Hello,

We build server and telecom cabinets with sheet-steel doors and need a new swing handle lock for them: about 60,000 a year, at no more than 14 euros each with two keys. One key may open every cabinet.

The doors are 1 to 2.5 mm thick and already have a round-ended cut-out, 150 x 25 mm. On the outside the lock may cover 190 x 45 mm. Folded, it may stand 22 mm off the door, not counting the place for the padlock. Inside there is 50 mm of depth, measured from the door's outer face. Please stay under 850 g.

The door frame's edge runs 35 mm from the cut-out's centreline, and its rear face is 27 mm behind the door's outer face. The lock must reach at least 8 mm behind that edge. It must also accept the quarter-turn cams we stock: 8 mm square, M6 screw, 3.5 mm thick. On tall doors it has to move two flat rods, 3 mm thick with 7.2 mm holes, by at least 20 mm each.

Technicians wear gloves. Once unlocked, the handle should offer at least 50 mm of room behind its end, turn with no more than 50 N there against a door gasket pushing back with 100 N, and stay where it is left. Pushed shut, it must lock without the key. Site contractors add their own padlock, with a 6 mm shackle, which must block the handle whatever our key does.

The shut door must stand a 400 N pull at the lock, and the locked handle 120 N of prising at its end. Expect 10,000 openings, splashing water and dust (IP54), and -30 to +70 °C. The keyhole needs protection from dust.

Our people must be able to replace a lock with ordinary hand tools, with the door open and the cabinet running.

Regards,
Cabinet purchasing

---

**What the door and the hand ask for**

The cut-out fixes most of the plan: everything that passes the door must fit a slot 25 mm wide. The frame gives the main load, 400 N acting 35 mm from the spindle, or 14 N m of bending. The hand gives the second: 50 N near the end of a raised lever, about 100 mm from the spindle's axis, is 5 N m, which the stops must also bear.

**Where the key goes**

The cylinder can sit in the housing beyond the lever, or in the lever itself. Its barrel is 20 mm across, so in the housing it would shorten the lever by at least that much. The hand's arm would fall from about 100 to 85 mm, and 50 N would give little more than 4 N m. I put it in the lever. It hangs through a well in the housing, and a spring-loaded bolt hooks under the well's rear edge.

The bolt overlaps that ledge by 2.75 mm. An eccentric pin on the plug draws it back 3.9 mm. That clears the ledge by over 1 mm at first, but only by about 0.3 mm as the rising bolt swings outwards along the well's wall. The bolt's notch is longer than the pin and its nose has a 45 degree ramp, so the closing lever pushes it aside and it snaps home without the key.

**Getting a gloved hand behind the lever**

A finger recess big enough for gloves would take length from the lever or width from the housing. A torsion spring on the pivot pin throws the lever out instead. It is wound 83 degrees when folded and gives about 290 N mm, and still about 150 N mm at the top.

The lift angle follows from the padlock eye, which stands 16 mm above the lever's face. At 35 degrees the turning lever's skirt would strike the eye; at 40 it passes with more than 2 mm. There a heel behind the pin lands on the spindle's flange. With 50 N at the lever's end, the heel sees about 600 N, so the pin's cheeks back it and a 2 mm fillet backs the flange.

**A padlock that ignores the key**

The eye is part of the housing and passes through a slot in the lever. With a shackle through it, the lever can rise only about 5 degrees, still has the eye in its slot and cannot turn. The hole is over 8 mm wide.

**From lever to frame**

The pivot pin crosses the spindle, so the raised lever turns it. The spindle's 8 mm square drives a stop collar and the cam. A notch in the collar meets a rib on the housing's boss at both ends of a quarter turn; 5 N m at 11 mm radius is about 450 N on 7 mm² of contact, or 64 MPa.

The cam is 3.5 mm S355 with a reach of 46 mm. At 400 N its arm sees about 210 MPa in the root fillets (400 x 24 mm over 46 mm³). Its front corners are folded back by 20 degrees, so it rides up on to the frame instead of butting against it. Two wings carry M5 studs 46 mm apart, which move each rod 23 mm. Plastic bushes of 7 mm fit the rods' holes.

A wave washer presses the spindle's flange on to its seat with 75 N. At a friction of 0.15 its drag is roughly 220 N mm, against an estimated 140 N mm from the lever's weight, so the open lever should stay put as long as the friction is above about 0.1.

**Holding on to thin and thick sheet**

Screws from the front could be undone from outside, and clips would have to suit sheet from 1 to 2.5 mm. A rear cover drawn up by two M5 screws from inside does both jobs. With the screws home it leaves a 0.5 mm gap, so it always clamps. On the thickest door 7.8 mm of thread still engages.

At 2 N m each screw pulls with about 2 kN, for years and at up to 70 °C. Glass-filled nylon would be lighter but would creep far more, so this cover is zinc too, with gussets that bridge the cut-out. Zinc creeps as well, so the pull left after long heat has to be measured; if it is too low, the gussets must grow.

**Keeping water out of a lock with a hole in it**

The keyhole cannot be made tight, so the well is treated as wet. The rear cover has a closed cup round it, sealed by an O-ring; another O-ring seals the spindle. A 2.5 mm EPDM foam gasket lies between housing and door. A land and a lip come down on the sheet and set its squeeze at 32 percent, however hard the screws are tightened.

A stainless cover swings over the keyhole. A spring draws it into a recess 0.5 mm deep, and a finger swings it up the sloped edge.

**What 14 euros buys at 60,000 a year**

The volume pays for dies, and the price rules out much machining. Housing, lever, spindle, rear cover, collar, shell, plug, bolt and keys are zinc die castings. They need draft, and the large ones are cored, which also keeps the mass down. Only fits and threads are cut: the housing's bore, the spindle's journal, the shell's bore, pin holes and tapped holes. The eye's hole needs two side cores. Housing, lever and rear cover are powder coated.

The price also settles the cylinder. A pin tumbler lock needs a drilled plug and a cut key. Here five stamped brass wafers sit in slots cast into the plug, and since all cabinets share one key, the code is cast into it.

Cam, catch plate, keyhole cover and wafers are stamped, the springs coiled and the gasket cut on a steel-rule die. Screws, nuts, washers, studs, bushes, O-rings, pivot pin and key ring are bought in standard sizes.

**Order of assembly**

1. Springs and wafers go into the plug, and the shell over them.
2. The lever takes the keyhole cover with its spring, nut and screw, then the cylinder, the bolt with its spring, and the catch plate.
3. The lift spring goes into the spindle's fork, and the pin joins both to the lever.
4. With its O-ring on, the spindle passes through the housing.
5. Gasket, cup seal and rear cover follow with the mounting screws.
6. Wave washer, collar, the cam with its studs, bushes and nuts, then washers and cam screw close the stack. The keys go on their ring.

For mounting on a door, everything after the gasket except the keys is undone and repeated from inside.

**Check against the brief**

- Cut-out and sheet of 1 to 2.5 mm: met.
- Outside size: met, 168 x 40 mm with the keyhole cover shut.
- Height when folded: met, 19.4 mm to the cover screw's head.
- Depth inside: met, 42.8 mm to the stud ends.
- Mass: met, about 740 g.
- Reach behind the frame's edge: met, 11 mm. The cam's face lies 26.8 mm behind the door's outer face, so it draws the door in slightly.
- Stocked cams: met for 3.5 mm thickness.
- Rods: met, 23 mm each.
- Room behind the lever's end: met, over 80 mm under its tip and still over 50 mm where the cylinder begins.
- 50 N turning force against a 100 N gasket: to be tested, with greased faces.
- Lever stays where it is left: to be tested, since grease lowers the drag. If the lever sinks, the wave washer must press harder.
- Locks without the key: met.
- Padlock: met.
- 400 N pull: the cam holds by calculation, at 210 MPa against a yield of 355; the screwed joint to the zinc spindle is to be tested.
- 120 N prising: about 20 MPa in the bolt; the whole lever is to be tested.
- 10,000 openings, IP54 and temperature: to be tested.
- Keyhole dust protection: met as a shield; it is no seal.
- Replacement with hand tools: met with a screwdriver and a spanner, but not yet safe with the cabinet running. The screws are not captive, and one that fell into a running cabinet could short live parts there. Fitting instructions, not yet written, must therefore have the door opened at least 90 degrees first, so that whatever drops lands on the floor outside. The hazard stays open until the instructions exist and the buyer confirms that the doors open that far, or the screws are made captive.
- Price: not costed; quotes for dies and parts must be set against the 14 euros before release. Die casting, the cast code and the wafer cylinder serve it.

Known weak spots: the bolt has no deadlock, so the padlock is the second line of defence. The cup has no drain, because one would lead into the cabinet. Water left in it can freeze round the bolt's nose, so the housing needs a drain to the outside unless a wet lock still opens at -30 °C. A lever that flies out unchecked strikes its stop hard, at an estimated 170 to 190 MPa in flange and cheeks, which the life test must cover, also in the cold, where zinc is brittle; whichever cracks must be thickened. With the door lying flat, the spring only just lifts the lever fully.

design.py (build123d, millimetres) builds the pieces and their assembly, and ends with product, the parts list, where each made piece names the folder of its shop programs.

FILE: design.py
from math import cos, degrees, radians, sin, sqrt, tan

from build123d import *


# Levels (_Z) count from the housing's back, and x from the spindle.
DOOR_Z = 44.5  # the housing's back over the floor
DRAFT, CORE_DRAFT, FINE_DRAFT = 1, 2, 0.5
WALL, PLAY, STOCK, ROOT_R = 2, 0.2, 0.3, 0.4

# Housing
SPAN = 124  # between the centres of the lever's round ends
BODY_R, BODY_X = 20, (-2, SPAN + 2)
EDGE_Z, RIM_Z, RIM_CURVE, POCKET_R = 4, 10, 11, 13.5
EYE_X, EYE_Z, EYE_W, EYE_T, EYE_TOP, EYE_HOLE = 43.5, 20.5, 20, 6.6, 31, 8.5  # for a 6 mm shackle
LOCK_X = 91
FLOOR_Z, BOSS_R, BOSS_END, BORE = 1.5, 10.2, -24.6, 16
STOP_W, STOP_R = 4.7, 12.2  # rib on the boss, at its root
SEAL_CORD, SEAL_SEAT, SEAL_DEPTH = 2, 19.2, 3.4  # O-ring 16 x 2
MOUTH_L, MOUTH_ANGLE = 1.3, 20  # lead-in of both O-ring seats
MOUNT_X, MOUNT_R, MOUNT_END, MOUNT_M = (22, 133), 5, -14, 5  # tightened to 2 N m
BRIDGE_W, BRIDGE_Z, THIN_FLOOR = 14, 3.5, (58, 74, 10.5)
CUT_OUT_X, CUT_OUT_R = (1, 126), 12.5  # the door's round-ended cut-out, 150 x 25
LAND_R, BACK_R, LIP_R, LIP_Z = 14, 16.3, (18.2, 19.5), -1.7  # the gasket lies between land and lip
SPIGOT_R, SPIGOT_Z = CUT_OUT_R - PLAY, -5
CUP_X = (LOCK_X, 112)
WELL_X, WELL_R, LEDGE_Z = (LOCK_X, 111), 10.85, -10
WELL_MOUTH = 1.5  # lead-in, whose edge meets the ramp of the thrown bolt as the lever shuts

# Lever
LEVER_R, FACE_Z, SHOULDER_Z, LEVER_BEVEL = 12.8, 15, 10.5, 25
SLOT_X, SLOT_W, KEYHOLE = (32, 56), 7.2, 14
HOLLOW_X, HOLLOW_R, UNDER_Z, SKIRT_Z, SLOT_FLARE = 20, 10.5, 12.5, 4, 1.3
PIVOT_Z, PIN_D, PIN_L, PIN_SEAT, PIN_RUN, LIFT = 8, 4, 24, 3.98, 4.05, 40  # ISO 2338 pin, so long that the pocket keeps it in
CHEEK_Y, CHEEK_OUT, CHEEK_R, BRACE_Z, REST_R = 8.5, 11.8, 4.4, 6.2, 6.2
FLANGE_R, FLANGE_Z = 12.3, 3.3  # of the spindle, on which the lifted heel lands
HEEL_X = (FLANGE_Z - PIVOT_Z - (SHOULDER_Z - PIVOT_Z) * cos(radians(LIFT))) / sin(radians(LIFT))
HEEL = [(HEEL_X - 4, SKIRT_Z), (12, SKIRT_Z), (3, SHOULDER_Z), (HEEL_X, SHOULDER_Z), (HEEL_X - 4, SHOULDER_Z + 4 * tan(radians(LIFT)))]

# Spindle, stop collar and cam
JOURNAL, LEAD_IN, SPINDLE_CORE_R, SPINDLE_CORE_Z = 15.94, 0.8, 4.6, -12.5
FLANGE_FILLET = 2  # backs the flange under the lever's heel, in the mouth of the O-ring's seat
FORK_GAP, FORK_L, FORK_TOP = 10, 8.6, 12.2
SQUARE, SQUARE_HOLE, SQUARE_R, CAM_M = 8, 8.2, 0.8, 6  # the 8 mm drive square of quarter-turn cams
COLLAR_R, COLLAR_H = 12, 9
TURN, SEAT_Z = 90, -25.5  # the journal's shoulder, to which collar and cam are clamped
CAM_Z, CAM_T, REACH, TONGUE_W, TIP_W, TIP_R = -28.5, 3.5, 46, 22, 21, 2
WING_L, WING_W, WING_R = 60, 15, 5.5
FOLD, FOLD_ANGLE, FOLD_R, FOLD_K = ((1, -REACH), (10.7, -27)), 20, 3, 0.38
STUD_X, STUD_M, STUD_L, HUB = 23, 5, 16, (5, 12)
BUSH_D, BUSH_L, BUSH_FLANGE = 7, 5, (11, 1)  # for flat rods 3 thick
CAM_BACK = CAM_Z - CAM_T
TAIL_Z = CAM_BACK + 2 * PLAY

# Cylinder and catch
PLUG_FACE, PLUG_FLAT = 13.7, 4
SHELL_R, SHELL_L, SHELL_STEP, SHELL_END, SHELL_BORE, GROOVE_Y = 10, 18, -1, -15.7, 13, 7.9
SCREW_Y, SHELL_M = 6.1, 3
SHELL_CORES = [(10.3, 14, 7.5), (12, 25.5, 2.6)]  # from, to, half width
SHELL_SCREWS = [(SHELL_L, -SCREW_Y), (SHELL_L, SCREW_Y)]
PLUG_R, PLUG_COLLAR_R, PLUG_COLLAR_Z, CRANK, CRANK_D, KEY_TURN = 6.4, 8.2, 10.9, 4, 4.7, 90
WAFER_T, WAFER_W, WAFER_R, WAFER_CORNER, WAFER_TOP, WAFER_PITCH, WINDOW = 1, 6, 6.35, 0.3, 9, 3, 5.9
TAB_X, TAB_Y, TAB_R = 5, (-3.4, -1.9), 0.5
NEST_X, NEST_D, NEST_END = 4.1, 2.5, 2.4  # pockets of the wafer springs
CUTS, CODE = {"A": 2.8, "B": 1.9, "C": 1}, "ABCBC"  # heights of the key's cuts over its axis; neighbours differ by one step
WAFERS = [(WAFER_TOP - n * WAFER_PITCH, cut, (-1) ** n) for n, cut in enumerate(CODE)]  # level, cut, side of the spring
WAFER_DROP = sqrt((SHELL_BORE / 2 - TAB_R) ** 2 - (TAB_X - TAB_R) ** 2) + TAB_Y[0] + TAB_R  # until the tab meets the bore
BOLT_T, BOLT_W, NOSE_W, BOLT_TAIL, BOLT_SHOULDER, BOLT_TIP = 5, 12, 6, -1.5, 13.5, 33.2
BOLT_SPRING_X, RAMP, OVERTRAVEL, PLATE_T = (-8.3, -0.3), 4.4, 0.5, 2
BOLT_Z = LEDGE_Z - OVERTRAVEL
PLUG_END, PLATE_Z = BOLT_Z + PLAY, SHELL_END - PLATE_T

# Keys
BOW_R, BOW_T, BOW_Z, RING_HOLE, RING_Z = 12.5, 2.6, 51, 5, 54.5
NECK = [(2.6, 40.5), (3.7, 39), (3.7, 37), (3.2, 36), (3.2, 30.5), (2.3, 24.5), (2.3, 21.5), (1, 18.5)]  # radius, level
BLADE_W, BLADE_T, SHOULDER_W, RIB_W, RIB_T = 6, 2.6, 7.4, 3.6, 1.8
RIB_Y, KEY_PLAY = -0.6, 0.12  # the rib lies off centre, so the key goes in one way only
KEY_TIP, TIP_Y, KEY_OUT = -7, (-1.5, -0.7), 32
RING_R, RING_WIRE, RING_SWING = 9.5, 0.9, 20
SPARE_AT, SPARE_TILT = 131, (31, -22, 10)

# Keyhole cover
COVER_X, COVER_W, COVER_T, COVER_REACH, COVER_TAIL, COVER_OPEN = 125, 16.5, 1, 42, 7, 83
COVER_M, COVER_SCREW_L = 4, 14
SINK, RECESS_RAMP = 0.5, 25  # a spring draws the shut cover into its recess, and a finger swings it up the sloped edge
RECESS_Z = FACE_Z - SINK
COVER_SPRING_Z = (7.9, 12.9)  # from the nut to the roof of its pocket

# Gasket and rear cover
GASKET_T = 2.5  # free; on a door it is squeezed by 32%, down to land and lip
DOOR_GAP, REAR_T, REAR_RIM = 0.5, 1.8, 4  # with the screws home, so that they clamp doors of 1 to 2.5 mm
SOCKET_R, SOCKET_T, GUSSET_X, GUSSET_Y = MOUNT_R + 0.35, 4, 3.5, 15.5
REAR_Z, SOCKET_END = LIP_Z - DOOR_GAP, MOUNT_END - SOCKET_T
CUP_R, CUP_END, CUP_WALL = 15.5, -30, 2.5
CUP_CORD, CUP_SEAT_R, CUP_SEAT_Z = 2, 13.85, -7.5  # O-ring 37 x 2 round the well

# Washers: bore, outside, thickness
PLAIN_WASHER, CAM_WASHER = (5.3, 10, 1), (6.4, 18, 1.6)
LOCK_WASHERS = {SHELL_M: (3.1, 6.2, 0.8), MOUNT_M: (5.1, 9.2, 1.2), CAM_M: (6.1, 11.8, 1.6)}  # DIN 127 B
WAVE_WASHER = (16.3, 19.8, 0.4)  # 1.4 high when free; its drag holds the open lever against its weight

# Lock nuts, ISO 10511: across flats, height of the hexagon, whole height
NUTS = {COVER_M: (7, 3.2, 5), STUD_M: (8, 4.7, 6.2)}

# Blind threads: size, tap drill, thread depth, hole depth
MOUNT_TAP, SHELL_TAP, CAM_TAP = (MOUNT_M, 4.2, 11.5, 13), (SHELL_M, 2.5, 8.5, 9.5), (CAM_M, 5, 14, 15.6)

# Compression springs: wire, outside diameter, active coils, free length, fitted length
WAFER_SPRING = (0.2, 2, 8, 6.2, NEST_END - TAB_Y[1])
BOLT_SPRING = (0.35, 3.6, 7, 10.5, BOLT_SPRING_X[1] - BOLT_SPRING_X[0])
COVER_SPRING = (0.6, 6.2, 3, 8.6, COVER_SPRING_Z[1] - COVER_SPRING_Z[0])

# Torsion spring, wound up by LIFT_WIND degrees when the lever is folded
LIFT_WIRE, LIFT_COIL_R, LIFT_TURNS, LIFT_PITCH = 1.3, 3.2, 6.5, 1.32
LIFT_LEGS, LIFT_SPLAY, LIFT_WIND = (10.5, 25), (4.7, 1.5), 83  # on the spindle, on the lever

CUT = Mode.SUBTRACT


def disc(r, x=0, y=0):
    with BuildSketch() as outline, Locations((x, y)):
        Circle(r)
    return outline.sketch


def oval(x0, x1, r):
    """A strip with round ends about x0 and x1."""
    with BuildSketch() as outline, Locations(((x0 + x1) / 2, 0)):
        SlotCenterToCenter(x1 - x0, 2 * r)
    return outline.sketch


def figure(*corners, r=0):
    """A polygon, its corners rounded by r."""
    with BuildSketch() as outline:
        Polygon(*corners, align=None)
        if r:
            fillet(outline.vertices(), r)
    return outline.sketch


def both_sides(*corners):
    return figure(*corners, *[(-x, y) for x, y in reversed(corners)])


def rect(x0, x1, half, r=0, y=0):
    return figure((x0, y - half), (x1, y - half), (x1, y + half), (x0, y + half), r=r)


def square(across):
    return rect(-across / 2, across / 2, across / 2, SQUARE_R)


def hexagon(across, x=0):
    with BuildSketch() as outline, Locations((x, 0)):
        RegularPolygon(across / 2, 6, major_radius=False)
    return outline.sketch


def pad(outline, start, end, draft=0, mode=Mode.ADD, on=Plane.XY):
    """Extrudes an outline from one level to another, narrowing by the draft."""
    face = on.offset(start) * outline.face()
    way = on.z_dir * (1 if end > start else -1)
    return extrude(face if face.normal_at().dot(way) > 0 else -face, abs(end - start), taper=draft, mode=mode)


def spin(*corners, mode=Mode.ADD):
    """Revolves (radius, level) corners about z."""
    return revolve(Plane.XZ * figure(*corners).face(), Axis.Z, mode=mode)


def tapped(x, y, z, m, drill, thread, depth):
    """A blind tapped hole, upward from level z."""
    pad(disc(m / 2, x, y), z, z + thread, mode=CUT)
    pad(disc(drill / 2, x, y), z, z + depth, mode=CUT)


def edges_at(part, z):
    return part.edges().filter_by_position(Axis.Z, z - 0.01, z + 0.01)


def blend(part, z, r=ROOT_R):
    """Rounds the edges that the last feature left at level z."""
    fillet(part.edges(Select.LAST).filter_by(Plane.XY).filter_by_position(Axis.Z, z - 0.01, z + 0.01), r)


def housing_casting():
    with BuildPart() as housing:
        with BuildSketch(Plane.YZ.offset(SPAN / 2)) as rim:
            with BuildLine():
                edge, crest = (BODY_R - PLAY, EDGE_Z), (POCKET_R + 0.5, RIM_Z)
                Polyline(crest, (0, RIM_Z), (0, 0), (BODY_R, 0), edge)
                RadiusArc(crest, edge, RIM_CURVE)
            make_face()
        extrude(amount=BODY_X[1] - SPAN / 2)
        revolve(rim.sketch.moved(Pos(BODY_X[1] - SPAN / 2, 0)), Axis((BODY_X[1], 0, 0), (0, 0, -1)), 90)
        mirror(about=Plane.XZ)
        mirror(about=Plane.YZ.offset(SPAN / 2))
        pad(oval(*BODY_X, LIP_R[1]), 0, LIP_Z, DRAFT)  # the lip lands on the door
        pad(oval(*BODY_X, LIP_R[0]), LIP_Z, EDGE_Z, CORE_DRAFT, CUT)  # the rim is cored from behind
        blend(housing, EDGE_Z)
        pad(oval(*BODY_X, BACK_R), EDGE_Z, 0, CORE_DRAFT)
        blend(housing, EDGE_Z)
        pad(oval(*CUT_OUT_X, LAND_R), 0, LIP_Z, DRAFT)  # the land bears the screws' pull at the edge of the cut-out
        blend(housing, 0)
        pad(rect(*THIN_FLOOR, WALL), LIP_Z, 0, CORE_DRAFT, CUT)
        blend(housing, 0)
        pad(oval(0, SPAN, POCKET_R), RIM_Z, FLOOR_Z, CORE_DRAFT, CUT)
        blend(housing, FLOOR_Z)
        pad(rect(MOUNT_X[0] - BRIDGE_W / 2, MOUNT_X[0] + BRIDGE_W / 2, BACK_R - 0.5), FLOOR_Z, BRIDGE_Z, 45)  # backs the screw boss
        # Padlock eye
        pad(rect(EYE_X - EYE_W / 2, EYE_X + EYE_W / 2, EYE_T / 2), FLOOR_Z, EYE_TOP, DRAFT)
        fillet(edges_at(housing, EYE_TOP).filter_by(Axis.Y), EYE_W / 2 - 0.6)
        fillet([e for e in housing.edges() if e.center().Z > RIM_Z + 1 and abs(e.center().Y) > 1], 0.7)
        fillet(edges_at(housing, FLOOR_Z).filter_by_position(Axis.Y, -EYE_T, EYE_T).filter_by_position(Axis.X, *SLOT_X), ROOT_R)
        for side in (1, -1):
            pad(disc(EYE_HOLE / 2 + PLAY, EYE_X, EYE_Z), side * EYE_T / 2, 0, CORE_DRAFT, CUT, Plane.XZ)
        pad(oval(EYE_X - 6, EYE_X + 6, 1.4), LIP_Z, RIM_Z - 1, CORE_DRAFT, CUT)  # cored from behind
        blend(housing, RIM_Z - 1)
        # Spigot that enters the cut-out; spindle boss with seal seat and the rib that stops the collar
        pad(disc(SPIGOT_R, CUT_OUT_X[0]), LIP_Z, SPIGOT_Z, DRAFT)
        blend(housing, LIP_Z, 0.3)
        pad(disc(BOSS_R), SPIGOT_Z, BOSS_END, DRAFT)
        blend(housing, SPIGOT_Z)
        pad(rect(0, STOP_R, STOP_W / 2), SPIGOT_Z, BOSS_END, DRAFT)
        pad(disc(SEAL_SEAT / 2), FLOOR_Z, FLOOR_Z - SEAL_DEPTH, mode=CUT)
        pad(disc(SEAL_SEAT / 2 + MOUTH_L * tan(radians(MOUTH_ANGLE))), FLOOR_Z, FLOOR_Z - MOUTH_L, MOUTH_ANGLE, CUT)
        # Well for the cylinder, whose rear edge is the bolt's ledge; the cup seal is backed by its shoulder at the ends, by the door at the sides
        pad(oval(*CUP_X, CUP_SEAT_R - PLAY) & oval(*CUT_OUT_X, SPIGOT_R), LIP_Z, SPIGOT_Z, DRAFT)
        pad(oval(*CUP_X, SPIGOT_R - 0.1), SPIGOT_Z, LEDGE_Z, DRAFT)
        fillet(edges_at(housing, LEDGE_Z), ROOT_R)
        pad(oval(*WELL_X, WELL_R), FLOOR_Z, LEDGE_Z, CORE_DRAFT, CUT)
        pad(oval(*WELL_X, WELL_R + WELL_MOUTH), FLOOR_Z, LIP_Z, 30, CUT)
        pad(disc(COVER_M / 2 + 1, COVER_X), FLOOR_Z, FLOOR_Z - 1, 10, CUT)  # room for the cover screw's tip
        for x in MOUNT_X:
            pad(disc(MOUNT_R, x), LIP_Z, MOUNT_END, DRAFT)
            blend(housing, LIP_Z)
    return housing.part


def make_housing():
    with BuildPart() as housing:
        add(housing_casting())
        pad(disc(BORE / 2), FLOOR_Z, BOSS_END, mode=CUT)
        for x in MOUNT_X:
            tapped(x, 0, MOUNT_END, *MOUNT_TAP)
    return housing.part


def lever_casting():
    with BuildPart() as lever:
        pad(oval(0, SPAN, LEVER_R), SHOULDER_Z, FACE_Z, LEVER_BEVEL)
        fillet(edges_at(lever, FACE_Z), 0.8)
        pad(oval(0, SPAN, LEVER_R), SHOULDER_Z, SKIRT_Z, CORE_DRAFT)
        pad(figure(*HEEL), -BODY_R, BODY_R, mode=CUT, on=Plane.XZ)  # the lifted heel turns clear of the rim
        # Cheeks for the pivot pin run back to the heel and forward into the skirt; the back is hollow
        with BuildSketch(mode=Mode.PRIVATE) as cheek:
            with BuildLine():
                rear, front = [(side * CHEEK_R * sin(radians(LIFT)), PIVOT_Z - CHEEK_R * cos(radians(LIFT))) for side in (-1, 1)]
                Polyline(front, (CHEEK_R + 0.6, BRACE_Z), (HOLLOW_X, BRACE_Z), (HOLLOW_X, SHOULDER_Z), (HEEL_X, SHOULDER_Z), rear)
                RadiusArc(front, rear, CHEEK_R)
            make_face()
        add(pad(oval(0, HOLLOW_X, CHEEK_OUT), SHOULDER_Z, FLANGE_Z, DRAFT, Mode.PRIVATE) & pad(cheek.sketch, -BODY_R, BODY_R, mode=Mode.PRIVATE, on=Plane.XZ))
        with BuildSketch(mode=Mode.PRIVATE) as hollow:
            add([rect(-CHEEK_Y, HOLLOW_X, CHEEK_Y, 3), oval(HOLLOW_X, SPAN, HOLLOW_R)])
            fillet(hollow.vertices().filter_by_position(Axis.X, 0, HOLLOW_X - 1), 3)
        pad(hollow.sketch, FLANGE_Z, UNDER_Z, CORE_DRAFT, CUT)
        blend(lever, UNDER_Z, 0.8)
        pad(rect(*SLOT_X, SLOT_W / 2, 0.5), FACE_Z, UNDER_Z, CORE_DRAFT, CUT)
        chamfer(lever.edges(Select.LAST).group_by(Axis.Z)[0], SLOT_FLARE)  # steers the lever over the eye
        # Seat and screw bosses for the cylinder
        pad(disc(SHELL_R + 1.5, LOCK_X), UNDER_Z, SHOULDER_Z, CORE_DRAFT)
        pad(disc(SHELL_R + 0.05, LOCK_X), SHOULDER_Z, UNDER_Z, CORE_DRAFT, CUT)
        pad(rect(LOCK_X + SHELL_L - WALL / 2, LOCK_X + SHELL_L + WALL / 2, HOLLOW_R + 0.5), UNDER_Z, SKIRT_Z + 1, DRAFT)
        for x, y in SHELL_SCREWS:
            pad(disc(SHELL_M + 0.2, LOCK_X + x, y), UNDER_Z, SHELL_STEP, DRAFT)
        # Recess for the cover; the boss round its nut and spring is the lever's rest
        pad(disc(REST_R, COVER_X), UNDER_Z, FLOOR_Z, CORE_DRAFT)
        blend(lever, UNDER_Z)
        recess_r = COVER_W / 2 + PLAY + SINK / tan(radians(RECESS_RAMP))
        pad(oval(COVER_X - COVER_REACH + COVER_W / 2, COVER_X + COVER_TAIL - COVER_W / 2, recess_r), FACE_Z, RECESS_Z, 90 - RECESS_RAMP, CUT)
        pad(disc(KEYHOLE / 2, LOCK_X), UNDER_Z, RECESS_Z, mode=CUT)
        pad(hexagon(NUTS[COVER_M][0] + 0.8, COVER_X), FLOOR_Z, COVER_SPRING_Z[1], CORE_DRAFT, CUT)  # the nut slides in it
        pad(disc(COVER_M / 2 + 0.15, COVER_X), COVER_SPRING_Z[1], RECESS_Z, mode=CUT)
    return lever.part


def make_lever():
    with BuildPart() as lever:
        add(lever_casting())
        pad(disc(PIN_SEAT / 2, 0, PIVOT_Z), -LEVER_R, LEVER_R, mode=CUT, on=Plane.XZ)
        for x, y in SHELL_SCREWS:
            tapped(LOCK_X + x, y, SHELL_STEP, *SHELL_TAP)
    return lever.part


def spindle_casting():
    with BuildPart() as spindle:
        pad(rect(-FORK_L / 2, FORK_L / 2, CHEEK_Y - PLAY), FLANGE_Z, FORK_TOP, CORE_DRAFT)  # fork
        fillet(edges_at(spindle, FORK_TOP).filter_by(Axis.Y), FORK_L / 2 - 0.4)
        fillet([e for e in spindle.edges() if e.center().Z > FLANGE_Z + 1 and abs(e.center().Y) > 1], 0.7)
        pad(rect(-FORK_L, FORK_L, FORK_GAP / 2 + PLAY), UNDER_Z, FLANGE_Z, DRAFT, CUT)
        pad(disc(FLANGE_R), FLOOR_Z, FLANGE_Z, CORE_DRAFT)
        fillet([e for e in edges_at(spindle, FLANGE_Z) if e.length < 2 * FORK_L], 0.3)
        pad(disc(JOURNAL / 2 + 2 * STOCK), FLOOR_Z, SEAT_Z, 0.75 * DRAFT)
        blend(spindle, FLOOR_Z, FLANGE_FILLET - 2 * STOCK)
        pad(square(SQUARE), SEAT_Z, TAIL_Z, FINE_DRAFT)
        pad(disc(SPINDLE_CORE_R), FLANGE_Z, SPINDLE_CORE_Z, CORE_DRAFT, CUT)
        blend(spindle, SPINDLE_CORE_Z, 1)
    return spindle.part


def make_spindle():
    with BuildPart() as spindle:
        add(spindle_casting())
        spin((JOURNAL / 2, FLOOR_Z), (BORE, FLOOR_Z), (BORE, SEAT_Z), (JOURNAL / 2 - LEAD_IN / 4, SEAT_Z), (JOURNAL / 2, SEAT_Z + LEAD_IN), mode=CUT)
        fillet(edges_at(spindle, FLOOR_Z).filter_by(GeomType.CIRCLE).sort_by(SortBy.RADIUS)[0], FLANGE_FILLET)
        pad(disc(PIN_RUN / 2, 0, PIVOT_Z), -CHEEK_Y, CHEEK_Y, mode=CUT, on=Plane.XZ)
        tapped(0, 0, TAIL_Z, *CAM_TAP)
    return spindle.part


def collar_notch():
    """A quarter, and the width of the housing's rib. Its floor meets the rib before the wave washer is flat."""
    flank = STOP_W / 2 - (SPIGOT_Z - CAM_Z - COLLAR_H) * tan(radians(DRAFT))
    return pad(Pos(COLLAR_R - flank, COLLAR_R - flank) * square(2 * COLLAR_R), CAM_Z + COLLAR_H, BOSS_END - PLAY, DRAFT, Mode.PRIVATE)


def make_stop_collar():
    with BuildPart() as collar:
        pad(disc(COLLAR_R), CAM_Z + COLLAR_H, CAM_Z, DRAFT)
        fillet(edges_at(collar, CAM_Z), 0.8)
        pad(disc(BOSS_R + 0.3), CAM_Z + COLLAR_H, SEAT_Z, CORE_DRAFT, CUT)
        blend(collar, SEAT_Z, 0.3)
        add(collar_notch(), mode=CUT)
        pad(square(SQUARE + PLAY / 2), SEAT_Z, CAM_Z, FINE_DRAFT, CUT)
    return collar.part


def cam_flat():
    with BuildSketch() as flat:
        Rectangle(WING_L, WING_W)
        add(both_sides((TIP_W / 2, -REACH), (TONGUE_W / 2, -WING_W / 2), (TONGUE_W / 2, WING_W / 2), HUB))
        fillet(flat.vertices().group_by(Axis.Y)[0], TIP_R)
        fillet([v for v in flat.vertices() if v.Y > -WING_W], WING_R)
        add(square(SQUARE_HOLE), mode=CUT)
        with Locations((-STUD_X, 0), (STUD_X, 0)):
            Circle(STUD_M / 2, mode=CUT)
    return flat.sketch

def make_cam():
    """Its back lies on z = 0; the corners of the tongue are folded back, as lead-ins."""
    along = (Vector(FOLD[1]) - Vector(FOLD[0])).normalized()
    out, allowance = along.cross(Vector(0, 0, 1)), radians(FOLD_ANGLE) * (FOLD_R + FOLD_K * CAM_T)
    root = Plane(Vector(FOLD[0]) - out * allowance / 2, z_dir=out)
    hinge = Axis(root.origin - Vector(0, 0, FOLD_R), along)
    blank = extrude(cam_flat(), CAM_T)
    corner = split(blank & extrude(rect(0, TONGUE_W, REACH / 2, y=-REACH / 2 - WING_W), CAM_T), root)
    flaps = [split(corner, root.offset(share * allowance)).translate(-out * share * allowance) for share in (0, 0.5, 1)]
    sections = [flap.faces().sort_by(Axis(root.origin, out))[0].rotate(hinge, n * FOLD_ANGLE / 2) for n, flap in enumerate(flaps)]
    with BuildPart() as cam:
        add(blank)
        add(corner, mode=CUT)
        loft(sections)
        add(flaps[-1].rotate(hinge, FOLD_ANGLE))
        split(bisect_by=Plane.YZ)
        mirror(about=Plane.YZ)
    return cam.part


def lift_spring_path():
    """Lower leg, coil and upper leg, about z."""
    turns = LIFT_TURNS - sum(LIFT_SPLAY) / 360
    with BuildLine() as path:
        coil = Helix(LIFT_PITCH, turns * LIFT_PITCH, LIFT_COIL_R, (0, 0, -turns * LIFT_PITCH / 2))
        for end, length in ((0, -LIFT_LEGS[0]), (1, LIFT_LEGS[1])):
            Line(coil @ end, coil @ end + (coil % end).project_to_plane(Plane.XY).normalized() * length)
    return Wire(path.edges())


def make_lift_spring():
    path = lift_spring_path()
    with BuildPart() as spring:
        for edge in path.edges():
            sweep(Plane(edge @ 0, z_dir=edge % 0) * disc(LIFT_WIRE / 2).face(), edge, is_frenet=edge.geom_type != GeomType.LINE)
    return spring.part


def shell_casting():
    with BuildPart() as shell:
        pad(disc(SHELL_R), SHELL_STEP, UNDER_Z, DRAFT)
        pad(oval(0, SHELL_L, SHELL_R), SHELL_STEP, SHELL_END, DRAFT)
        pad(disc(PLUG_COLLAR_R + 0.25), UNDER_Z, PLUG_COLLAR_Z - 0.1, CORE_DRAFT, CUT)
        pad(rect(-WAFER_W / 2 - 0.5, WAFER_W / 2 + 0.5, GROOVE_Y, 1), UNDER_Z, WAFERS[-1][0] - 2, DRAFT, CUT)  # grooves for the wafers
        pad(disc(SHELL_BORE / 2 + 0.5), PLUG_COLLAR_Z - 0.1, PLUG_COLLAR_Z - 1.6, 30, CUT)  # leads the wafers' tabs in
        for core in SHELL_CORES:
            pad(rect(*core, 1), SHELL_STEP, PLUG_END + WALL, CORE_DRAFT, CUT)
        fillet(edges_at(shell, PLUG_END + WALL), ROOT_R)
        # Guide for the bolt and its spring
        for x0, x1, wide in ((BOLT_TAIL - CRANK - 0.3, BOLT_SHOULDER + 0.3, BOLT_W), (0, BOLT_TIP, NOSE_W), (BOLT_SPRING_X[0] - 0.1, 0, BOLT_SPRING[1])):
            pad(rect(x0, x1, wide / 2 + 2 * PLAY), SHELL_END, BOLT_Z + 0.1, CORE_DRAFT, CUT)
        for x, y in SHELL_SCREWS:
            for face in (SHELL_STEP, SHELL_END):
                pad(disc(SHELL_M / 2 + 2 * PLAY, x, y), face, (SHELL_STEP + SHELL_END) / 2, CORE_DRAFT, CUT)
    return shell.part


def make_shell():
    with BuildPart() as shell:
        add(shell_casting())
        Hole(SHELL_BORE / 2)
    return shell.part


def keyway(play):
    """Blade and rib at the plug's face; key and keyway taper alike from there."""
    return [rect(-wide / 2 - play, wide / 2 + play, high / 2 + play, y=y) for wide, high, y in ((BLADE_T, BLADE_W, 0), (RIB_W, RIB_T, RIB_Y))]


def make_plug():
    with BuildPart() as plug:
        with BuildSketch(Plane.XZ):
            with BuildLine():
                top, face_r = UNDER_Z - 0.1, KEYHOLE / 2 - PLAY
                Polyline((PLUG_FLAT, PLUG_FACE), (0, PLUG_FACE), (0, PLUG_END), (PLUG_R, PLUG_END + 0.3), (PLUG_R, PLUG_COLLAR_Z - 0.08), (PLUG_COLLAR_R, PLUG_COLLAR_Z), (PLUG_COLLAR_R, top), (face_r, top), (face_r, top + 0.4))
                TangentArc((PLUG_FLAT, PLUG_FACE), (face_r, top + 0.4), tangent=(1, 0))
            make_face()
        revolve(axis=Axis.Z)
        pad(disc(CRANK_D / 2, CRANK), PLUG_END + 1, PLATE_Z)  # draws the bolt
        for outline in keyway(KEY_PLAY):
            pad(outline, PLUG_FACE, KEY_TIP - 0.5, FINE_DRAFT, CUT)
        for z, _, side in WAFERS:
            for y in (PLUG_R, -PLUG_R):
                pad(rect(-WAFER_W / 2 - PLAY, WAFER_W / 2 + PLAY, WAFER_T / 2 + 0.15, y=z), y, 0, FINE_DRAFT, CUT, Plane.XZ)
            pad(disc(NEST_D / 2, side * NEST_X, z), PLUG_R, -NEST_END, FINE_DRAFT, CUT, Plane.XZ)
    return plug.part


def wafer_flat(cut):
    """The upper edge of the window rides on the key's cut."""
    with BuildSketch() as flat:
        Circle(WAFER_R)
        Rectangle(WAFER_W, 2 * WAFER_R, mode=Mode.INTERSECT)
        fillet(flat.vertices(), WAFER_CORNER)
        add(rect(0, TAB_X, (TAB_Y[1] - TAB_Y[0]) / 2, TAB_R, sum(TAB_Y) / 2))
        fillet([v for v in flat.vertices() if abs(v.X - WAFER_W / 2) + abs(v.Y - TAB_Y[0]) < 0.01], TAB_R)
        add(rect(-RIB_W / 2 - 0.15, RIB_W / 2 + 0.15, WINDOW / 2, TAB_R, CUTS[cut] - WINDOW / 2), mode=CUT)
    return flat.sketch


def make_wafer(cut):
    with BuildPart() as wafer:
        extrude(wafer_flat(cut), WAFER_T / 2, dir=(0, 0, 1), both=True)
    return wafer.part


def make_bolt():
    back, pull = BOLT_Z - BOLT_T, CRANK - CRANK_D / 2
    with BuildPart() as bolt:
        pad(rect(BOLT_SHOULDER - 3, BOLT_TIP, NOSE_W / 2, 2.5), BOLT_Z, back, DRAFT)
        pad(rect(BOLT_TAIL, BOLT_SHOULDER, BOLT_W / 2, 0.8), BOLT_Z, back, DRAFT)
        pad(figure((BOLT_TIP, back + RAMP), (BOLT_TIP - RAMP, back), (BOLT_TIP, back)), -BOLT_W, BOLT_W, mode=CUT, on=Plane.XZ)  # ramp
        # The notch is longer than the plug's pin, so the lever snaps shut without the key
        pad(rect(pull - 0.07, pull + CRANK_D + CRANK + 0.4, BOLT_W / 2, 1.5, (BOLT_W - CRANK_D) / 2 - 0.3), back, BOLT_Z, DRAFT, CUT)
        pad(rect(BOLT_TAIL - 1, BOLT_SPRING_X[1], BOLT_SPRING[1] / 2 + PLAY), back, BOLT_Z, DRAFT, CUT)
    return bolt.part


def catch_plate_flat():
    """The ends of the curved slot are the key's stops."""
    short = degrees(PLAY / CRANK)
    with BuildSketch() as flat:
        add(oval(0, SHELL_L, SHELL_R - PLAY))
        with BuildLine(mode=Mode.PRIVATE):
            track = CenterArc((0, 0), CRANK, short, KEY_TURN - 2 * short)
        SlotArc(track, CRANK_D + 2 * PLAY, mode=CUT)
        with Locations(SHELL_SCREWS):
            Circle(SHELL_M / 2 + 0.15, mode=CUT)
    return flat.sketch


def make_catch_plate():
    with BuildPart() as plate:
        extrude(catch_plate_flat(), PLATE_T, dir=(0, 0, 1))
    return plate.part


def make_key():
    edge, high = BLADE_W / 2, NECK[-2][1]
    bitting = [(CUTS[cut], z + end * (WAFER_T / 2 + PLAY)) for z, cut, _ in WAFERS for end in (1, -1)]
    with BuildPart() as key:
        for outline in keyway(0):
            pad(outline, PLUG_FACE, KEY_TIP, FINE_DRAFT)
        cuts = figure((-edge, PLUG_FACE), (edge, PLUG_FACE), (edge, WAFER_TOP + 2), *bitting, (TIP_Y[1], KEY_TIP), (TIP_Y[0], KEY_TIP), (-edge, KEY_TIP + 2.5))
        pad(cuts, -RIB_W, RIB_W, mode=Mode.INTERSECT, on=Plane.YZ)  # one unbroken ramp from the tip to the first cut
        pad(both_sides((BLADE_T / 4, KEY_TIP), (RIB_W, WAFERS[-1][0] + 3), (RIB_W, PLUG_FACE)), -BLADE_W, BLADE_W, mode=Mode.INTERSECT, on=Plane.XZ)  # point
        pad(both_sides((SHOULDER_W / 2, PLUG_FACE), (SHOULDER_W / 2, NECK[-1][1]), (1.5, high + 1)), -BLADE_T / 2, BLADE_T / 2, on=Plane.YZ)
        pad(keyway(0)[1], PLUG_FACE, high)
        for side in (1, -1):
            pad(disc(BOW_R, 0, BOW_Z), 0, side * BOW_T / 2, 10, on=Plane.XZ)
            pad(disc(BOW_R - 2, 0, BOW_Z), side * BOW_T / 2, side * (BOW_T / 2 - 0.3), 45, CUT, Plane.XZ)
            pad(disc(RING_HOLE / 2 + PLAY, 0, RING_Z), side * BOW_T / 2, 0, 10, CUT, Plane.XZ)
        spin((0, NECK[0][1] + 0.5), *NECK, (0, NECK[-1][1]))
    return key.part


def cover_flat():
    with BuildSketch() as flat:
        add(oval(COVER_W / 2 - COVER_TAIL, COVER_REACH - COVER_W / 2, COVER_W / 2))
        Circle(COVER_M / 2 + 0.1, mode=CUT)
    return flat.sketch


def make_cover():
    with BuildPart() as cover:
        extrude(cover_flat(), COVER_T, dir=(0, 0, 1))
    return cover.part


def gasket_flat():
    with BuildSketch() as flat:
        add(oval(*BODY_X, LIP_R[0] - 2 * PLAY))
        add(oval(*CUT_OUT_X, LAND_R + ROOT_R), mode=CUT)
    return flat.sketch


def make_gasket():
    with BuildPart() as gasket:
        extrude(gasket_flat(), GASKET_T, dir=(0, 0, 1))
    return gasket.part


def make_rear_cover():
    back, rim = REAR_Z - REAR_T, REAR_Z - REAR_RIM
    with BuildPart() as rear:
        pad(oval(*BODY_X, BODY_R), REAR_Z, rim, CORE_DRAFT)
        fillet(edges_at(rear, rim), 1.2)
        pad(oval(*BODY_X, BODY_R - WALL), rim, back, 2 * CORE_DRAFT, CUT)
        blend(rear, back)
        pad(oval(*CUP_X, CUP_R), back, CUP_END, CORE_DRAFT)
        blend(rear, back, 0.6)
        fillet(edges_at(rear, CUP_END), 4.6)
        for x in MOUNT_X:  # sockets for the housing's screw bosses, each between two gussets that bridge the cut-out
            pad(disc(SOCKET_R + WALL, x), back, SOCKET_END, DRAFT)
            for rib in (x - GUSSET_X, x + GUSSET_X):
                loft([Pos(rib, 0, back) * rect(-1.2, 1.2, GUSSET_Y + 1), Pos(rib, 0, SOCKET_END) * rect(-0.9, 0.9, SOCKET_R + 1)])
            pad(disc(SOCKET_R, x), REAR_Z, MOUNT_END, DRAFT, CUT)
            blend(rear, MOUNT_END, 0.3)
            pad(disc(MOUNT_M / 2 + 0.25, x), MOUNT_END, SOCKET_END, mode=CUT)
        pad(oval(*CUP_X, CUP_SEAT_R), REAR_Z, CUP_SEAT_Z, DRAFT, CUT)  # seat of the O-ring
        pad(oval(*CUP_X, CUP_SEAT_R + MOUTH_L * tan(radians(MOUTH_ANGLE))), REAR_Z, REAR_Z - 2 * MOUTH_L, MOUTH_ANGLE, CUT)
        pad(oval(*CUP_X, CUP_R - CUP_WALL), CUP_SEAT_Z, CUP_END + WALL, CORE_DRAFT, CUT)
        fillet(edges_at(rear, CUP_END + WALL), CUP_WALL)
        pad(disc(SPIGOT_R + 0.3, CUT_OUT_X[0]), REAR_Z, back, CORE_DRAFT, CUT)
    return rear.part


def make_spring(wire, outside, coils, free, fitted):
    return make_washer(outside - 2 * wire, outside, fitted)


def make_washer(inside, outside, high):
    with BuildPart() as washer:
        pad(disc(outside / 2), 0, high)
        Hole(inside / 2)
    return washer.part


def make_wave_washer(inside, outside, thick):
    wave = (BOSS_END - SEAT_Z - thick) / 2
    rims = [Edge.make_spline([(d / 2 * cos(a), d / 2 * sin(a), wave + wave * cos(3 * a)) for a in map(radians, range(0, 360, 10))], periodic=True) for d in (inside, outside)]
    with BuildPart() as washer:
        extrude(Face.make_surface_from_curves(*rims), thick, dir=(0, 0, 1))
    return washer.part


def make_rod_bush():
    flange, thick = BUSH_FLANGE
    with BuildPart() as bush:
        pad(disc(BUSH_D / 2), 0, thick - BUSH_L)
        chamfer(edges_at(bush, thick - BUSH_L), 0.5, 0.5 * tan(radians(30)), reference=bush.faces().filter_by(GeomType.CYLINDER)[0])
        pad(disc(flange / 2), 0, thick)
        Hole(STUD_M / 2)
        chamfer(edges_at(bush, thick).sort_by(SortBy.RADIUS)[0], 0.3)
        fillet(edges_at(bush, thick).sort_by(SortBy.RADIUS)[-1], 0.2)
    return bush.part


def make_screw(m, length, head, high, rim, socket=0):
    """A domed head, with a hexagon socket or else a cross recess."""
    with BuildPart() as screw:
        with BuildSketch(Plane.XZ):
            with BuildLine():
                Polyline((0.4 * m, high), (0, high), (0, -length), (m / 2, -length), (m / 2, 0), (head / 2, 0), (head / 2, rim))
                RadiusArc((0.4 * m, high), (head / 2, rim), 0.6 * head)
            make_face()
        revolve(axis=Axis.Z)
        with BuildSketch(Plane.XY.offset(high)):
            if socket:
                RegularPolygon(socket / 2, 6, major_radius=False)
            else:
                Rectangle(0.9 * m, 0.2 * m)
                Rectangle(0.2 * m, 0.9 * m)
        extrude(amount=-0.6 * high, mode=CUT)
    return screw.part


def make_cam_screw():
    with BuildPart() as screw:
        pad(hexagon(10), 0, 4)
        pad(disc(CAM_M / 2), 0, -16)
    return screw.part


def make_nut(m):
    across, body, high = NUTS[m]
    with BuildPart() as nut:
        pad(hexagon(across), 0, body)
        pad(disc(across / 2 - 0.25), body, high, 15)
        Hole(m / 2)
    return nut.part


def make_pin(d, length):
    with BuildPart() as pin:
        pad(disc(d / 2), 0, length)
        chamfer(edges_at(pin, length), 0.4)
    return pin.part


def make_cup_seal():
    path = oval(*CUP_X, (SPIGOT_R + CUP_SEAT_R - PLAY) / 2).wire()
    with BuildPart() as seal:
        sweep(Plane(path @ 0, z_dir=path % 0) * disc(CUP_CORD / 2).face(), path)
    return seal.part


def make_ring(r, wire):
    with BuildPart() as ring:
        Torus(r, wire / 2)
    return ring.part


if __name__ == "__main__":
    door = Pos(0, 0, DOOR_Z)
    lock = door * Pos(LOCK_X, 0, 0)
    behind = Rot(180, 0, 0)
    cam_back = door * Pos(0, 0, CAM_BACK) * behind
    mounts = [door * Pos(x, 0, SOCKET_END) * behind for x in MOUNT_X]
    plate_seats = [lock * Pos(x, y, PLATE_Z) * behind for x, y in SHELL_SCREWS]
    ring_at = lock * Pos(0, 0, RING_Z) * Rot(0, -RING_SWING, 0) * Pos(0, 0, -RING_R) * Rot(0, 90, 0)
    spare_at = Pos((ring_at * Pos(-RING_R * cos(radians(SPARE_AT)), RING_R * sin(radians(SPARE_AT)), 0)).position) * Rot(*SPARE_TILT) * Pos(0, 0, -RING_Z)
    lift_spring_at = door * Pos(0, 0, PIVOT_Z) * Rot(90, 0, 0) * Rot(0, 180, 0) * Rot(0, 0, LIFT_SPLAY[0] - 90)
    key, wafer_spring = make_key(), make_spring(*WAFER_SPRING)

    def wafers(kind):
        return [lock * Pos(0, 0, z) * Rot(0, 90 - 90 * side, 0) * make_wafer(cut) for z, cut, side in WAFERS if cut == kind]

    assembly = Compound(children=[
        door * make_housing(),  # Housing-1
        door * Pos(0, 0, -GASKET_T) * make_gasket(),  # Gasket-1
        door * make_rear_cover(),  # Rear cover-1
        door * Pos(0, 0, SPIGOT_Z - CUP_CORD / 2) * make_cup_seal(),  # Cup seal-1
        *[seat * make_washer(*PLAIN_WASHER) for seat in mounts],  # Mounting washer
        *[seat * Pos(0, 0, PLAIN_WASHER[2]) * make_washer(*LOCK_WASHERS[MOUNT_M]) for seat in mounts],  # Mounting lock washer
        *[seat * Pos(0, 0, PLAIN_WASHER[2] + LOCK_WASHERS[MOUNT_M][2]) * make_screw(MOUNT_M, 16, 9.5, 3.7, 1.7) for seat in mounts],  # Mounting screw
        door * Pos(0, 0, FLOOR_Z - SEAL_DEPTH + SEAL_CORD / 2) * make_ring((BORE + SEAL_CORD) / 2, SEAL_CORD),  # O-ring-1
        door * make_spindle(),  # Spindle-1
        door * Pos(0, 0, SEAT_Z) * make_wave_washer(*WAVE_WASHER),  # Wave washer-1
        door * make_stop_collar(),  # Stop collar-1
        door * Pos(0, 0, CAM_BACK) * make_cam(),  # Cam-1
        cam_back * make_washer(*CAM_WASHER),  # Cam washer-1
        cam_back * Pos(0, 0, CAM_WASHER[2]) * make_washer(*LOCK_WASHERS[CAM_M]),  # Lock washer-1
        cam_back * Pos(0, 0, CAM_WASHER[2] + LOCK_WASHERS[CAM_M][2]) * make_cam_screw(),  # Cam screw-1
        *[cam_back * Pos(x, 0, -CAM_T) * make_pin(STUD_M, STUD_L) for x in (-STUD_X, STUD_X)],  # Rod stud
        *[cam_back * Pos(x, 0, BUSH_FLANGE[1]) * behind * make_rod_bush() for x in (-STUD_X, STUD_X)],  # Rod bush
        *[cam_back * Pos(x, 0, BUSH_L) * make_nut(STUD_M) for x in (-STUD_X, STUD_X)],  # Rod nut
        door * make_lever(),  # Lever-1
        door * Pos(0, PIN_L / 2, PIVOT_Z) * Rot(90, 0, 0) * make_pin(PIN_D, PIN_L),  # Pivot pin-1
        lift_spring_at * make_lift_spring(),  # Lift spring-1
        lock * make_shell(),  # Shell-1
        lock * make_plug(),  # Plug-1
        *wafers("A"),  # Wafer A
        *wafers("B"),  # Wafer B
        *wafers("C"),  # Wafer C
        *[lock * Pos(side * NEST_X, NEST_END, z) * Rot(90, 0, 0) * wafer_spring for z, _, side in WAFERS],  # Wafer spring
        lock * make_bolt(),  # Bolt-1
        lock * Pos(BOLT_SPRING_X[0], 0, BOLT_Z - BOLT_T / 2) * Rot(0, 90, 0) * make_spring(*BOLT_SPRING),  # Bolt spring-1
        lock * Pos(0, 0, PLATE_Z) * make_catch_plate(),  # Catch plate-1
        *[seat * make_washer(*LOCK_WASHERS[SHELL_M]) for seat in plate_seats],  # Shell lock washer
        *[seat * Pos(0, 0, LOCK_WASHERS[SHELL_M][2]) * make_screw(SHELL_M, 25, 5.6, 2.4, 1.1) for seat in plate_seats],  # Shell screw
        door * Pos(COVER_X, 0, COVER_SPRING_Z[0]) * make_spring(*COVER_SPRING),  # Cover spring-1
        door * Pos(COVER_X, 0, COVER_SPRING_Z[0]) * behind * make_nut(COVER_M),  # Cover nut-1
        door * Pos(COVER_X, 0, FACE_Z) * Rot(0, 0, COVER_OPEN) * make_cover(),  # Cover-1
        door * Pos(COVER_X, 0, FACE_Z + COVER_T) * make_screw(COVER_M, COVER_SCREW_L, 7.6, 2.2, 0.4, 2.5),  # Cover screw-1
        lock * key,  # Key-1
        ring_at * make_ring(RING_R, RING_WIRE),  # Key ring-1
        spare_at * key,  # Key-2
    ])

    def made(folder, material, finish):
        return {"folder": folder, "material": material, "finish": finish}

    def lock_washer(m, grams):
        bore, outside, thick = LOCK_WASHERS[m]
        return {"bought": f"spring lock washer M{m}, DIN 127 B, {bore} x {outside} x {thick}", "material": "zinc steel", "finish": "zinc steel", "grams": grams}

    def copies(name, count):
        return [f"{name}-{n + 1}" for n in range(count)]

    def at(x, y, z):
        return [x, y, DOOR_Z + z]

    def joint(name, kind, on, moves, where, axis, **more):
        return {"name": name, "type": kind, "on": on, "moves": moves, "at": where, "axis": axis, **more}

    def put(names, way, travel, **more):
        return {"put": names, "from": way, "travel": travel, **more}

    UP, DOWN = [0, 0, 1], [0, 0, -1]
    wafer_names = [f"Wafer {cut}-{CODE[:n + 1].count(cut)}" for n, cut in enumerate(CODE)]
    rises = [max(CUTS[later] for later in CODE[n:]) - CUTS[cut] for n, cut in enumerate(CODE)]  # as the key slides past
    unlocked = {"unlock": KEY_TURN}
    nests = copies("Wafer spring", len(CODE))

    product = {
        "name": "Padlockable swing handle cabinet lock",
        "yearly": 60000,

        "pieces": {  # the zinc is alloy 5 (ZnAl4Cu1), the S355 is cold-forming S355MC, and running faces are greased
            "Housing": made("housing", "zinc", "#1c1a1b paint"),
            "Lever": made("lever", "zinc", "#1c1a1b paint"),
            "Rear cover": made("rear_cover", "zinc", "#2a2a2a paint"),
            "Gasket": made("gasket", "foam", "black rubber"),  # closed-cell EPDM
            "Spindle": made("spindle", "zinc", "zinc"),
            "Stop collar": made("stop_collar", "zinc", "#c8bb84 zinc"),
            "Cam": made("cam", "structural steel S355", "#c8bb84 zinc"),
            "Lift spring": made("lift_spring", "spring steel", "zinc steel"),
            "Shell": made("shell", "zinc", "zinc"),
            "Plug": made("plug", "zinc", "chrome"),
            **{f"Wafer {cut}": made(f"wafer_{cut.lower()}", "brass C260", "brass") for cut in CUTS},
            "Wafer spring": made("wafer_spring", "stainless steel 304", "stainless steel"),
            "Bolt": made("bolt", "zinc", "zinc"),
            "Bolt spring": made("bolt_spring", "stainless steel 304", "stainless steel"),
            "Catch plate": made("catch_plate", "structural steel S355", "zinc steel"),
            "Cover": made("cover", "stainless steel 304", "stainless steel"),
            "Cover spring": made("cover_spring", "stainless steel 304", "stainless steel"),
            "Key": made("key", "zinc", "chrome"),
            "Key ring": {"bought": "wire key ring 20 x 0.9", "material": "spring steel, nickel plated", "finish": "nickel", "grams": 0.3},
            "Mounting screw": {"bought": "ISO7045 M5x16"},
            "Mounting washer": {"bought": "ISO7089 M5"},
            "Mounting lock washer": lock_washer(MOUNT_M, 0.4),
            "O-ring": {"bought": "ORING 16x2"},
            "Cup seal": {"bought": "O-ring 37 x 2, laid in an oval seat", "material": "rubber EPDM", "finish": "black rubber", "grams": 0.5},
            "Wave washer": {"bought": "wave spring washer 16.3 x 19.8 x 0.4, free height 1.4, 75 N at 0.9", "material": "spring steel", "finish": "bright steel", "grams": 0.3, "flexible": True},
            "Cam washer": {"bought": "large or penny washer ISO7093 M6, 18 x 1.6, zinc steel", "material": "mild steel", "finish": "zinc steel", "grams": 2.8},
            "Lock washer": lock_washer(CAM_M, 0.9),
            "Shell lock washer": lock_washer(SHELL_M, 0.1),
            "Cam screw": {"bought": "ISO4017 M6x16"},
            "Rod stud": {"bought": "STUD M5x16"},
            "Rod bush": {"bought": "flanged plain bush 5 x 7 x 5, flange 11, plastic", "material": "filled pa6 with solid lubricant", "finish": "dark grey plastic", "grams": 0.22},
            "Rod nut": {"bought": "ISO7040 M5"},
            "Pivot pin": {"bought": "ISO2338 4x24", "finish": "stainless steel"},
            "Shell screw": {"bought": "ISO7045 M3x25"},
            "Cover screw": {"bought": "ISO7380 M4x14", "finish": "stainless steel"},
            "Cover nut": {"bought": "ISO10511 M4"},
        },
        "bodies": {
            "housing": ["Housing-1"],
            "spindle": ["Spindle-1", "Stop collar-1", "Wave washer-1", "Cam-1", "Cam washer-1", "Lock washer-1", "Cam screw-1", *copies("Rod stud", 2), *copies("Rod bush", 2), *copies("Rod nut", 2), "Lift spring-1"],
            "lever": ["Lever-1", "Pivot pin-1", "Shell-1", "Catch plate-1", *copies("Shell lock washer", 2), *copies("Shell screw", 2), "Bolt spring-1", "Cover spring-1"],
            "plug": ["Plug-1", *nests],
            **{name: [name] for name in wafer_names},
            "bolt": ["Bolt-1"],
            "key": ["Key-1", "Key ring-1", "Key-2"],  # the ring and the second key dangle freely
            "cover": ["Cover-1"],
            "cover screw": ["Cover screw-1", "Cover nut-1"],
        },
        "joins": [
            ["Pivot pin-1", "Lever-1", "press"],
            *[[stud, "Cam-1", "press"] for stud in copies("Rod stud", 2)],  # clinched: their heads and ribs sink into the wing
            *[["Key ring-1", name, "linked"] for name in copies("Key", 2)],
        ],
        "joints": [
            joint("turn", "hinge", "housing", "spindle", at(0, 0, 0), DOWN, range=[0, TURN], after={**unlocked, "lift": LIFT}, holds_by=["Wave washer-1", "Housing-1"]),  # once folded, the lever is walled in by the housing
            joint("lift", "hinge", "spindle", "lever", at(0, 0, PIVOT_Z), [0, -1, 0], range=[0, LIFT], after=unlocked, holds_by=["Bolt-1", "Housing-1"]),
            joint("unlock", "hinge", "lever", "plug", at(LOCK_X, 0, 0), UP, range=[0, KEY_TURN], holds_by="hand"),
            joint("key", "slide", "plug", "key", at(LOCK_X, 0, PLUG_FACE), UP, range=[0, KEY_OUT], comes_out=True),
            joint("bolt", "slide", "lever", "bolt", at(LOCK_X + BOLT_SHOULDER, 0, BOLT_Z), [1, 0, 0], range=[-CRANK, 0]),
            *[joint(name, "slide", "plug", name, at(LOCK_X, 0, z), [0, 1, 0], range=[-WAFER_DROP, rise]) for name, rise, (z, _, _) in zip(wafer_names, rises, WAFERS)],
            joint("cover rise", "slide", "lever", "cover screw", at(COVER_X, 0, FACE_Z), UP, range=[-SINK, 0]),
            joint("cover", "hinge", "cover screw", "cover", at(COVER_X, 0, FACE_Z), UP, after={"key": KEY_OUT}, holds_by=["Cover-1", "Lever-1"]),
        ],
        "stops": [
            *[{"joint": "turn", "at": end, "between": ["Stop collar-1", "Housing-1"]} for end in (0, TURN)],
            {"joint": "lift", "at": 0, "between": ["Lever-1", "Housing-1"]},
            {"joint": "lift", "at": LIFT, "between": ["Lever-1", "Spindle-1"]},
            *[{"joint": "unlock", "at": end, "between": ["Plug-1", "Catch plate-1"]} for end in (0, KEY_TURN)],
            {"joint": "key", "at": 0, "between": ["Key-1", "Plug-1"]},
        ],
        "followers": [
            {"joint": "bolt", "between": ["Bolt-1", "Plug-1"], "toward": 1},
            *[{"joint": name, "between": [name, "Key-1"], "toward": -1} for name in wafer_names],
            {"joint": "cover rise", "between": ["Cover-1", "Lever-1"], "toward": -1},
        ],
        "springs": [
            {"copy": "Lift spring-1", "from": ["spindle", list((lift_spring_at * Pos(lift_spring_path() @ 0)).position)], "to": ["lever", list((lift_spring_at * Pos(lift_spring_path() @ 1)).position)]},
            {"copy": "Bolt spring-1", "from": ["lever", at(LOCK_X + BOLT_SPRING_X[0], 0, BOLT_Z - BOLT_T / 2)], "to": ["bolt", at(LOCK_X + BOLT_SPRING_X[1], 0, BOLT_Z - BOLT_T / 2)]},
            {"copy": "Cover spring-1", "from": ["cover screw", at(COVER_X, 0, COVER_SPRING_Z[0])], "to": ["lever", at(COVER_X, 0, COVER_SPRING_Z[1])]},
            *[{"copy": spring, "from": ["plug", at(LOCK_X + side * NEST_X, NEST_END, z)], "to": [name, at(LOCK_X + side * NEST_X, TAB_Y[1], z)]} for spring, name, (z, _, side) in zip(nests, wafer_names, WAFERS)],
        ],
        "order": [
            {"group": "cylinder", "steps": [{"put": ["Plug-1"]}, put(nests, [0, -1, 0], 12), put(wafer_names, [0, -1, 0], 15), put(["Shell-1"], DOWN, 30)]},
            {"group": "fork", "steps": [{"put": ["Spindle-1"]}, put(["Lift spring-1"], UP, 15)]},
            {"group": "cam", "steps": [{"put": ["Cam-1"]}, put(copies("Rod stud", 2), UP, 20), put(copies("Rod bush", 2), DOWN, 15), put(copies("Rod nut", 2), DOWN, 12)]},
            {"put": ["Lever-1"]},
            put(["Cover spring-1"], DOWN, 15),
            put(["Cover nut-1"], DOWN, 10),
            put(["Cover-1"], UP, 5),
            put(["Cover screw-1"], UP, 15),
            put(["@cylinder"], DOWN, 20),
            put(["Bolt-1"], DOWN, 8),
            put(["Bolt spring-1"], DOWN, 8),
            put(["Catch plate-1"], DOWN, 5),
            put(copies("Shell lock washer", 2), DOWN, 5),
            put(copies("Shell screw", 2), DOWN, 30),
            put(["@fork"], DOWN, 15),
            put(["Pivot pin-1"], [0, -1, 0], 30),
            put(["O-ring-1"], DOWN, 35),
            put(["Housing-1"], DOWN, 65, aside={"Bolt-1": [-CRANK, 0, 0]}),
            put(["Gasket-1"], DOWN, 35),
            put(["Cup seal-1"], DOWN, 20),
            put(["Rear cover-1"], DOWN, 35),
            put(copies("Mounting washer", 2), DOWN, 20),
            put(copies("Mounting lock washer", 2), DOWN, 20),
            put(copies("Mounting screw", 2), DOWN, 20),
            put(["Wave washer-1"], DOWN, 10),
            put(["Stop collar-1"], DOWN, 15),
            put(["@cam"], DOWN, 10),
            put(["Cam washer-1"], DOWN, 15),
            put(["Lock washer-1"], DOWN, 15),
            put(["Cam screw-1"], DOWN, 20),
            put(["Key-1"], UP, KEY_OUT, aside={name: [0, rise, 0] for name, rise in zip(wafer_names, rises) if rise}),
            put(["Key-2"], [0, 1, 0], 30),
            {"put": ["Key ring-1"], "in_place": "opened"},
        ],
        "show": [
            {"move": unlocked, "seconds": 0.8},
            {"move": {"lift": LIFT}, "seconds": 0.6},
            {"move": {"turn": TURN}, "seconds": 1.1},
            {"move": {"turn": 0}, "seconds": 0.9},
            {"move": {"lift": 0}, "seconds": 0.6},
            {"move": {"unlock": 0}, "seconds": 0.5},
            {"move": {"key": KEY_OUT}, "seconds": 0.6},
            {"move": {"cover": 180 - COVER_OPEN}, "seconds": 0.8},
        ],
        "stands": False,
        "mounted": ["Housing-1"],  # the door lies between its land and the rear cover, and squeezes the gasket
        "spec": {
            "size": [176, None, None],
            "grams": 740,
            "watts": 0,
            "ip": 54,
            "work": [{"drive": "unlock", "by": "finger", "out": "bolt", "travel": CRANK, "newtons": 5}],
            "mates": [["Rod stud-1", "M5"]],
            "swap": {"pull": UP, "grip": "Lever-1", "release": "unlock", "tools": True, "undo": ["Cam screw-1", *copies("Mounting screw", 2)]},
            "loads": [{"on": "Cam-1", "newtons": 400, "way": DOWN, "at": at(0, -35, CAM_Z)}, {"joint": "turn", "newton_metres": 5}, {"joint": "lift", "newtons": 50}, {"joint": "unlock", "newton_metres": 0.5}],
        },
    }
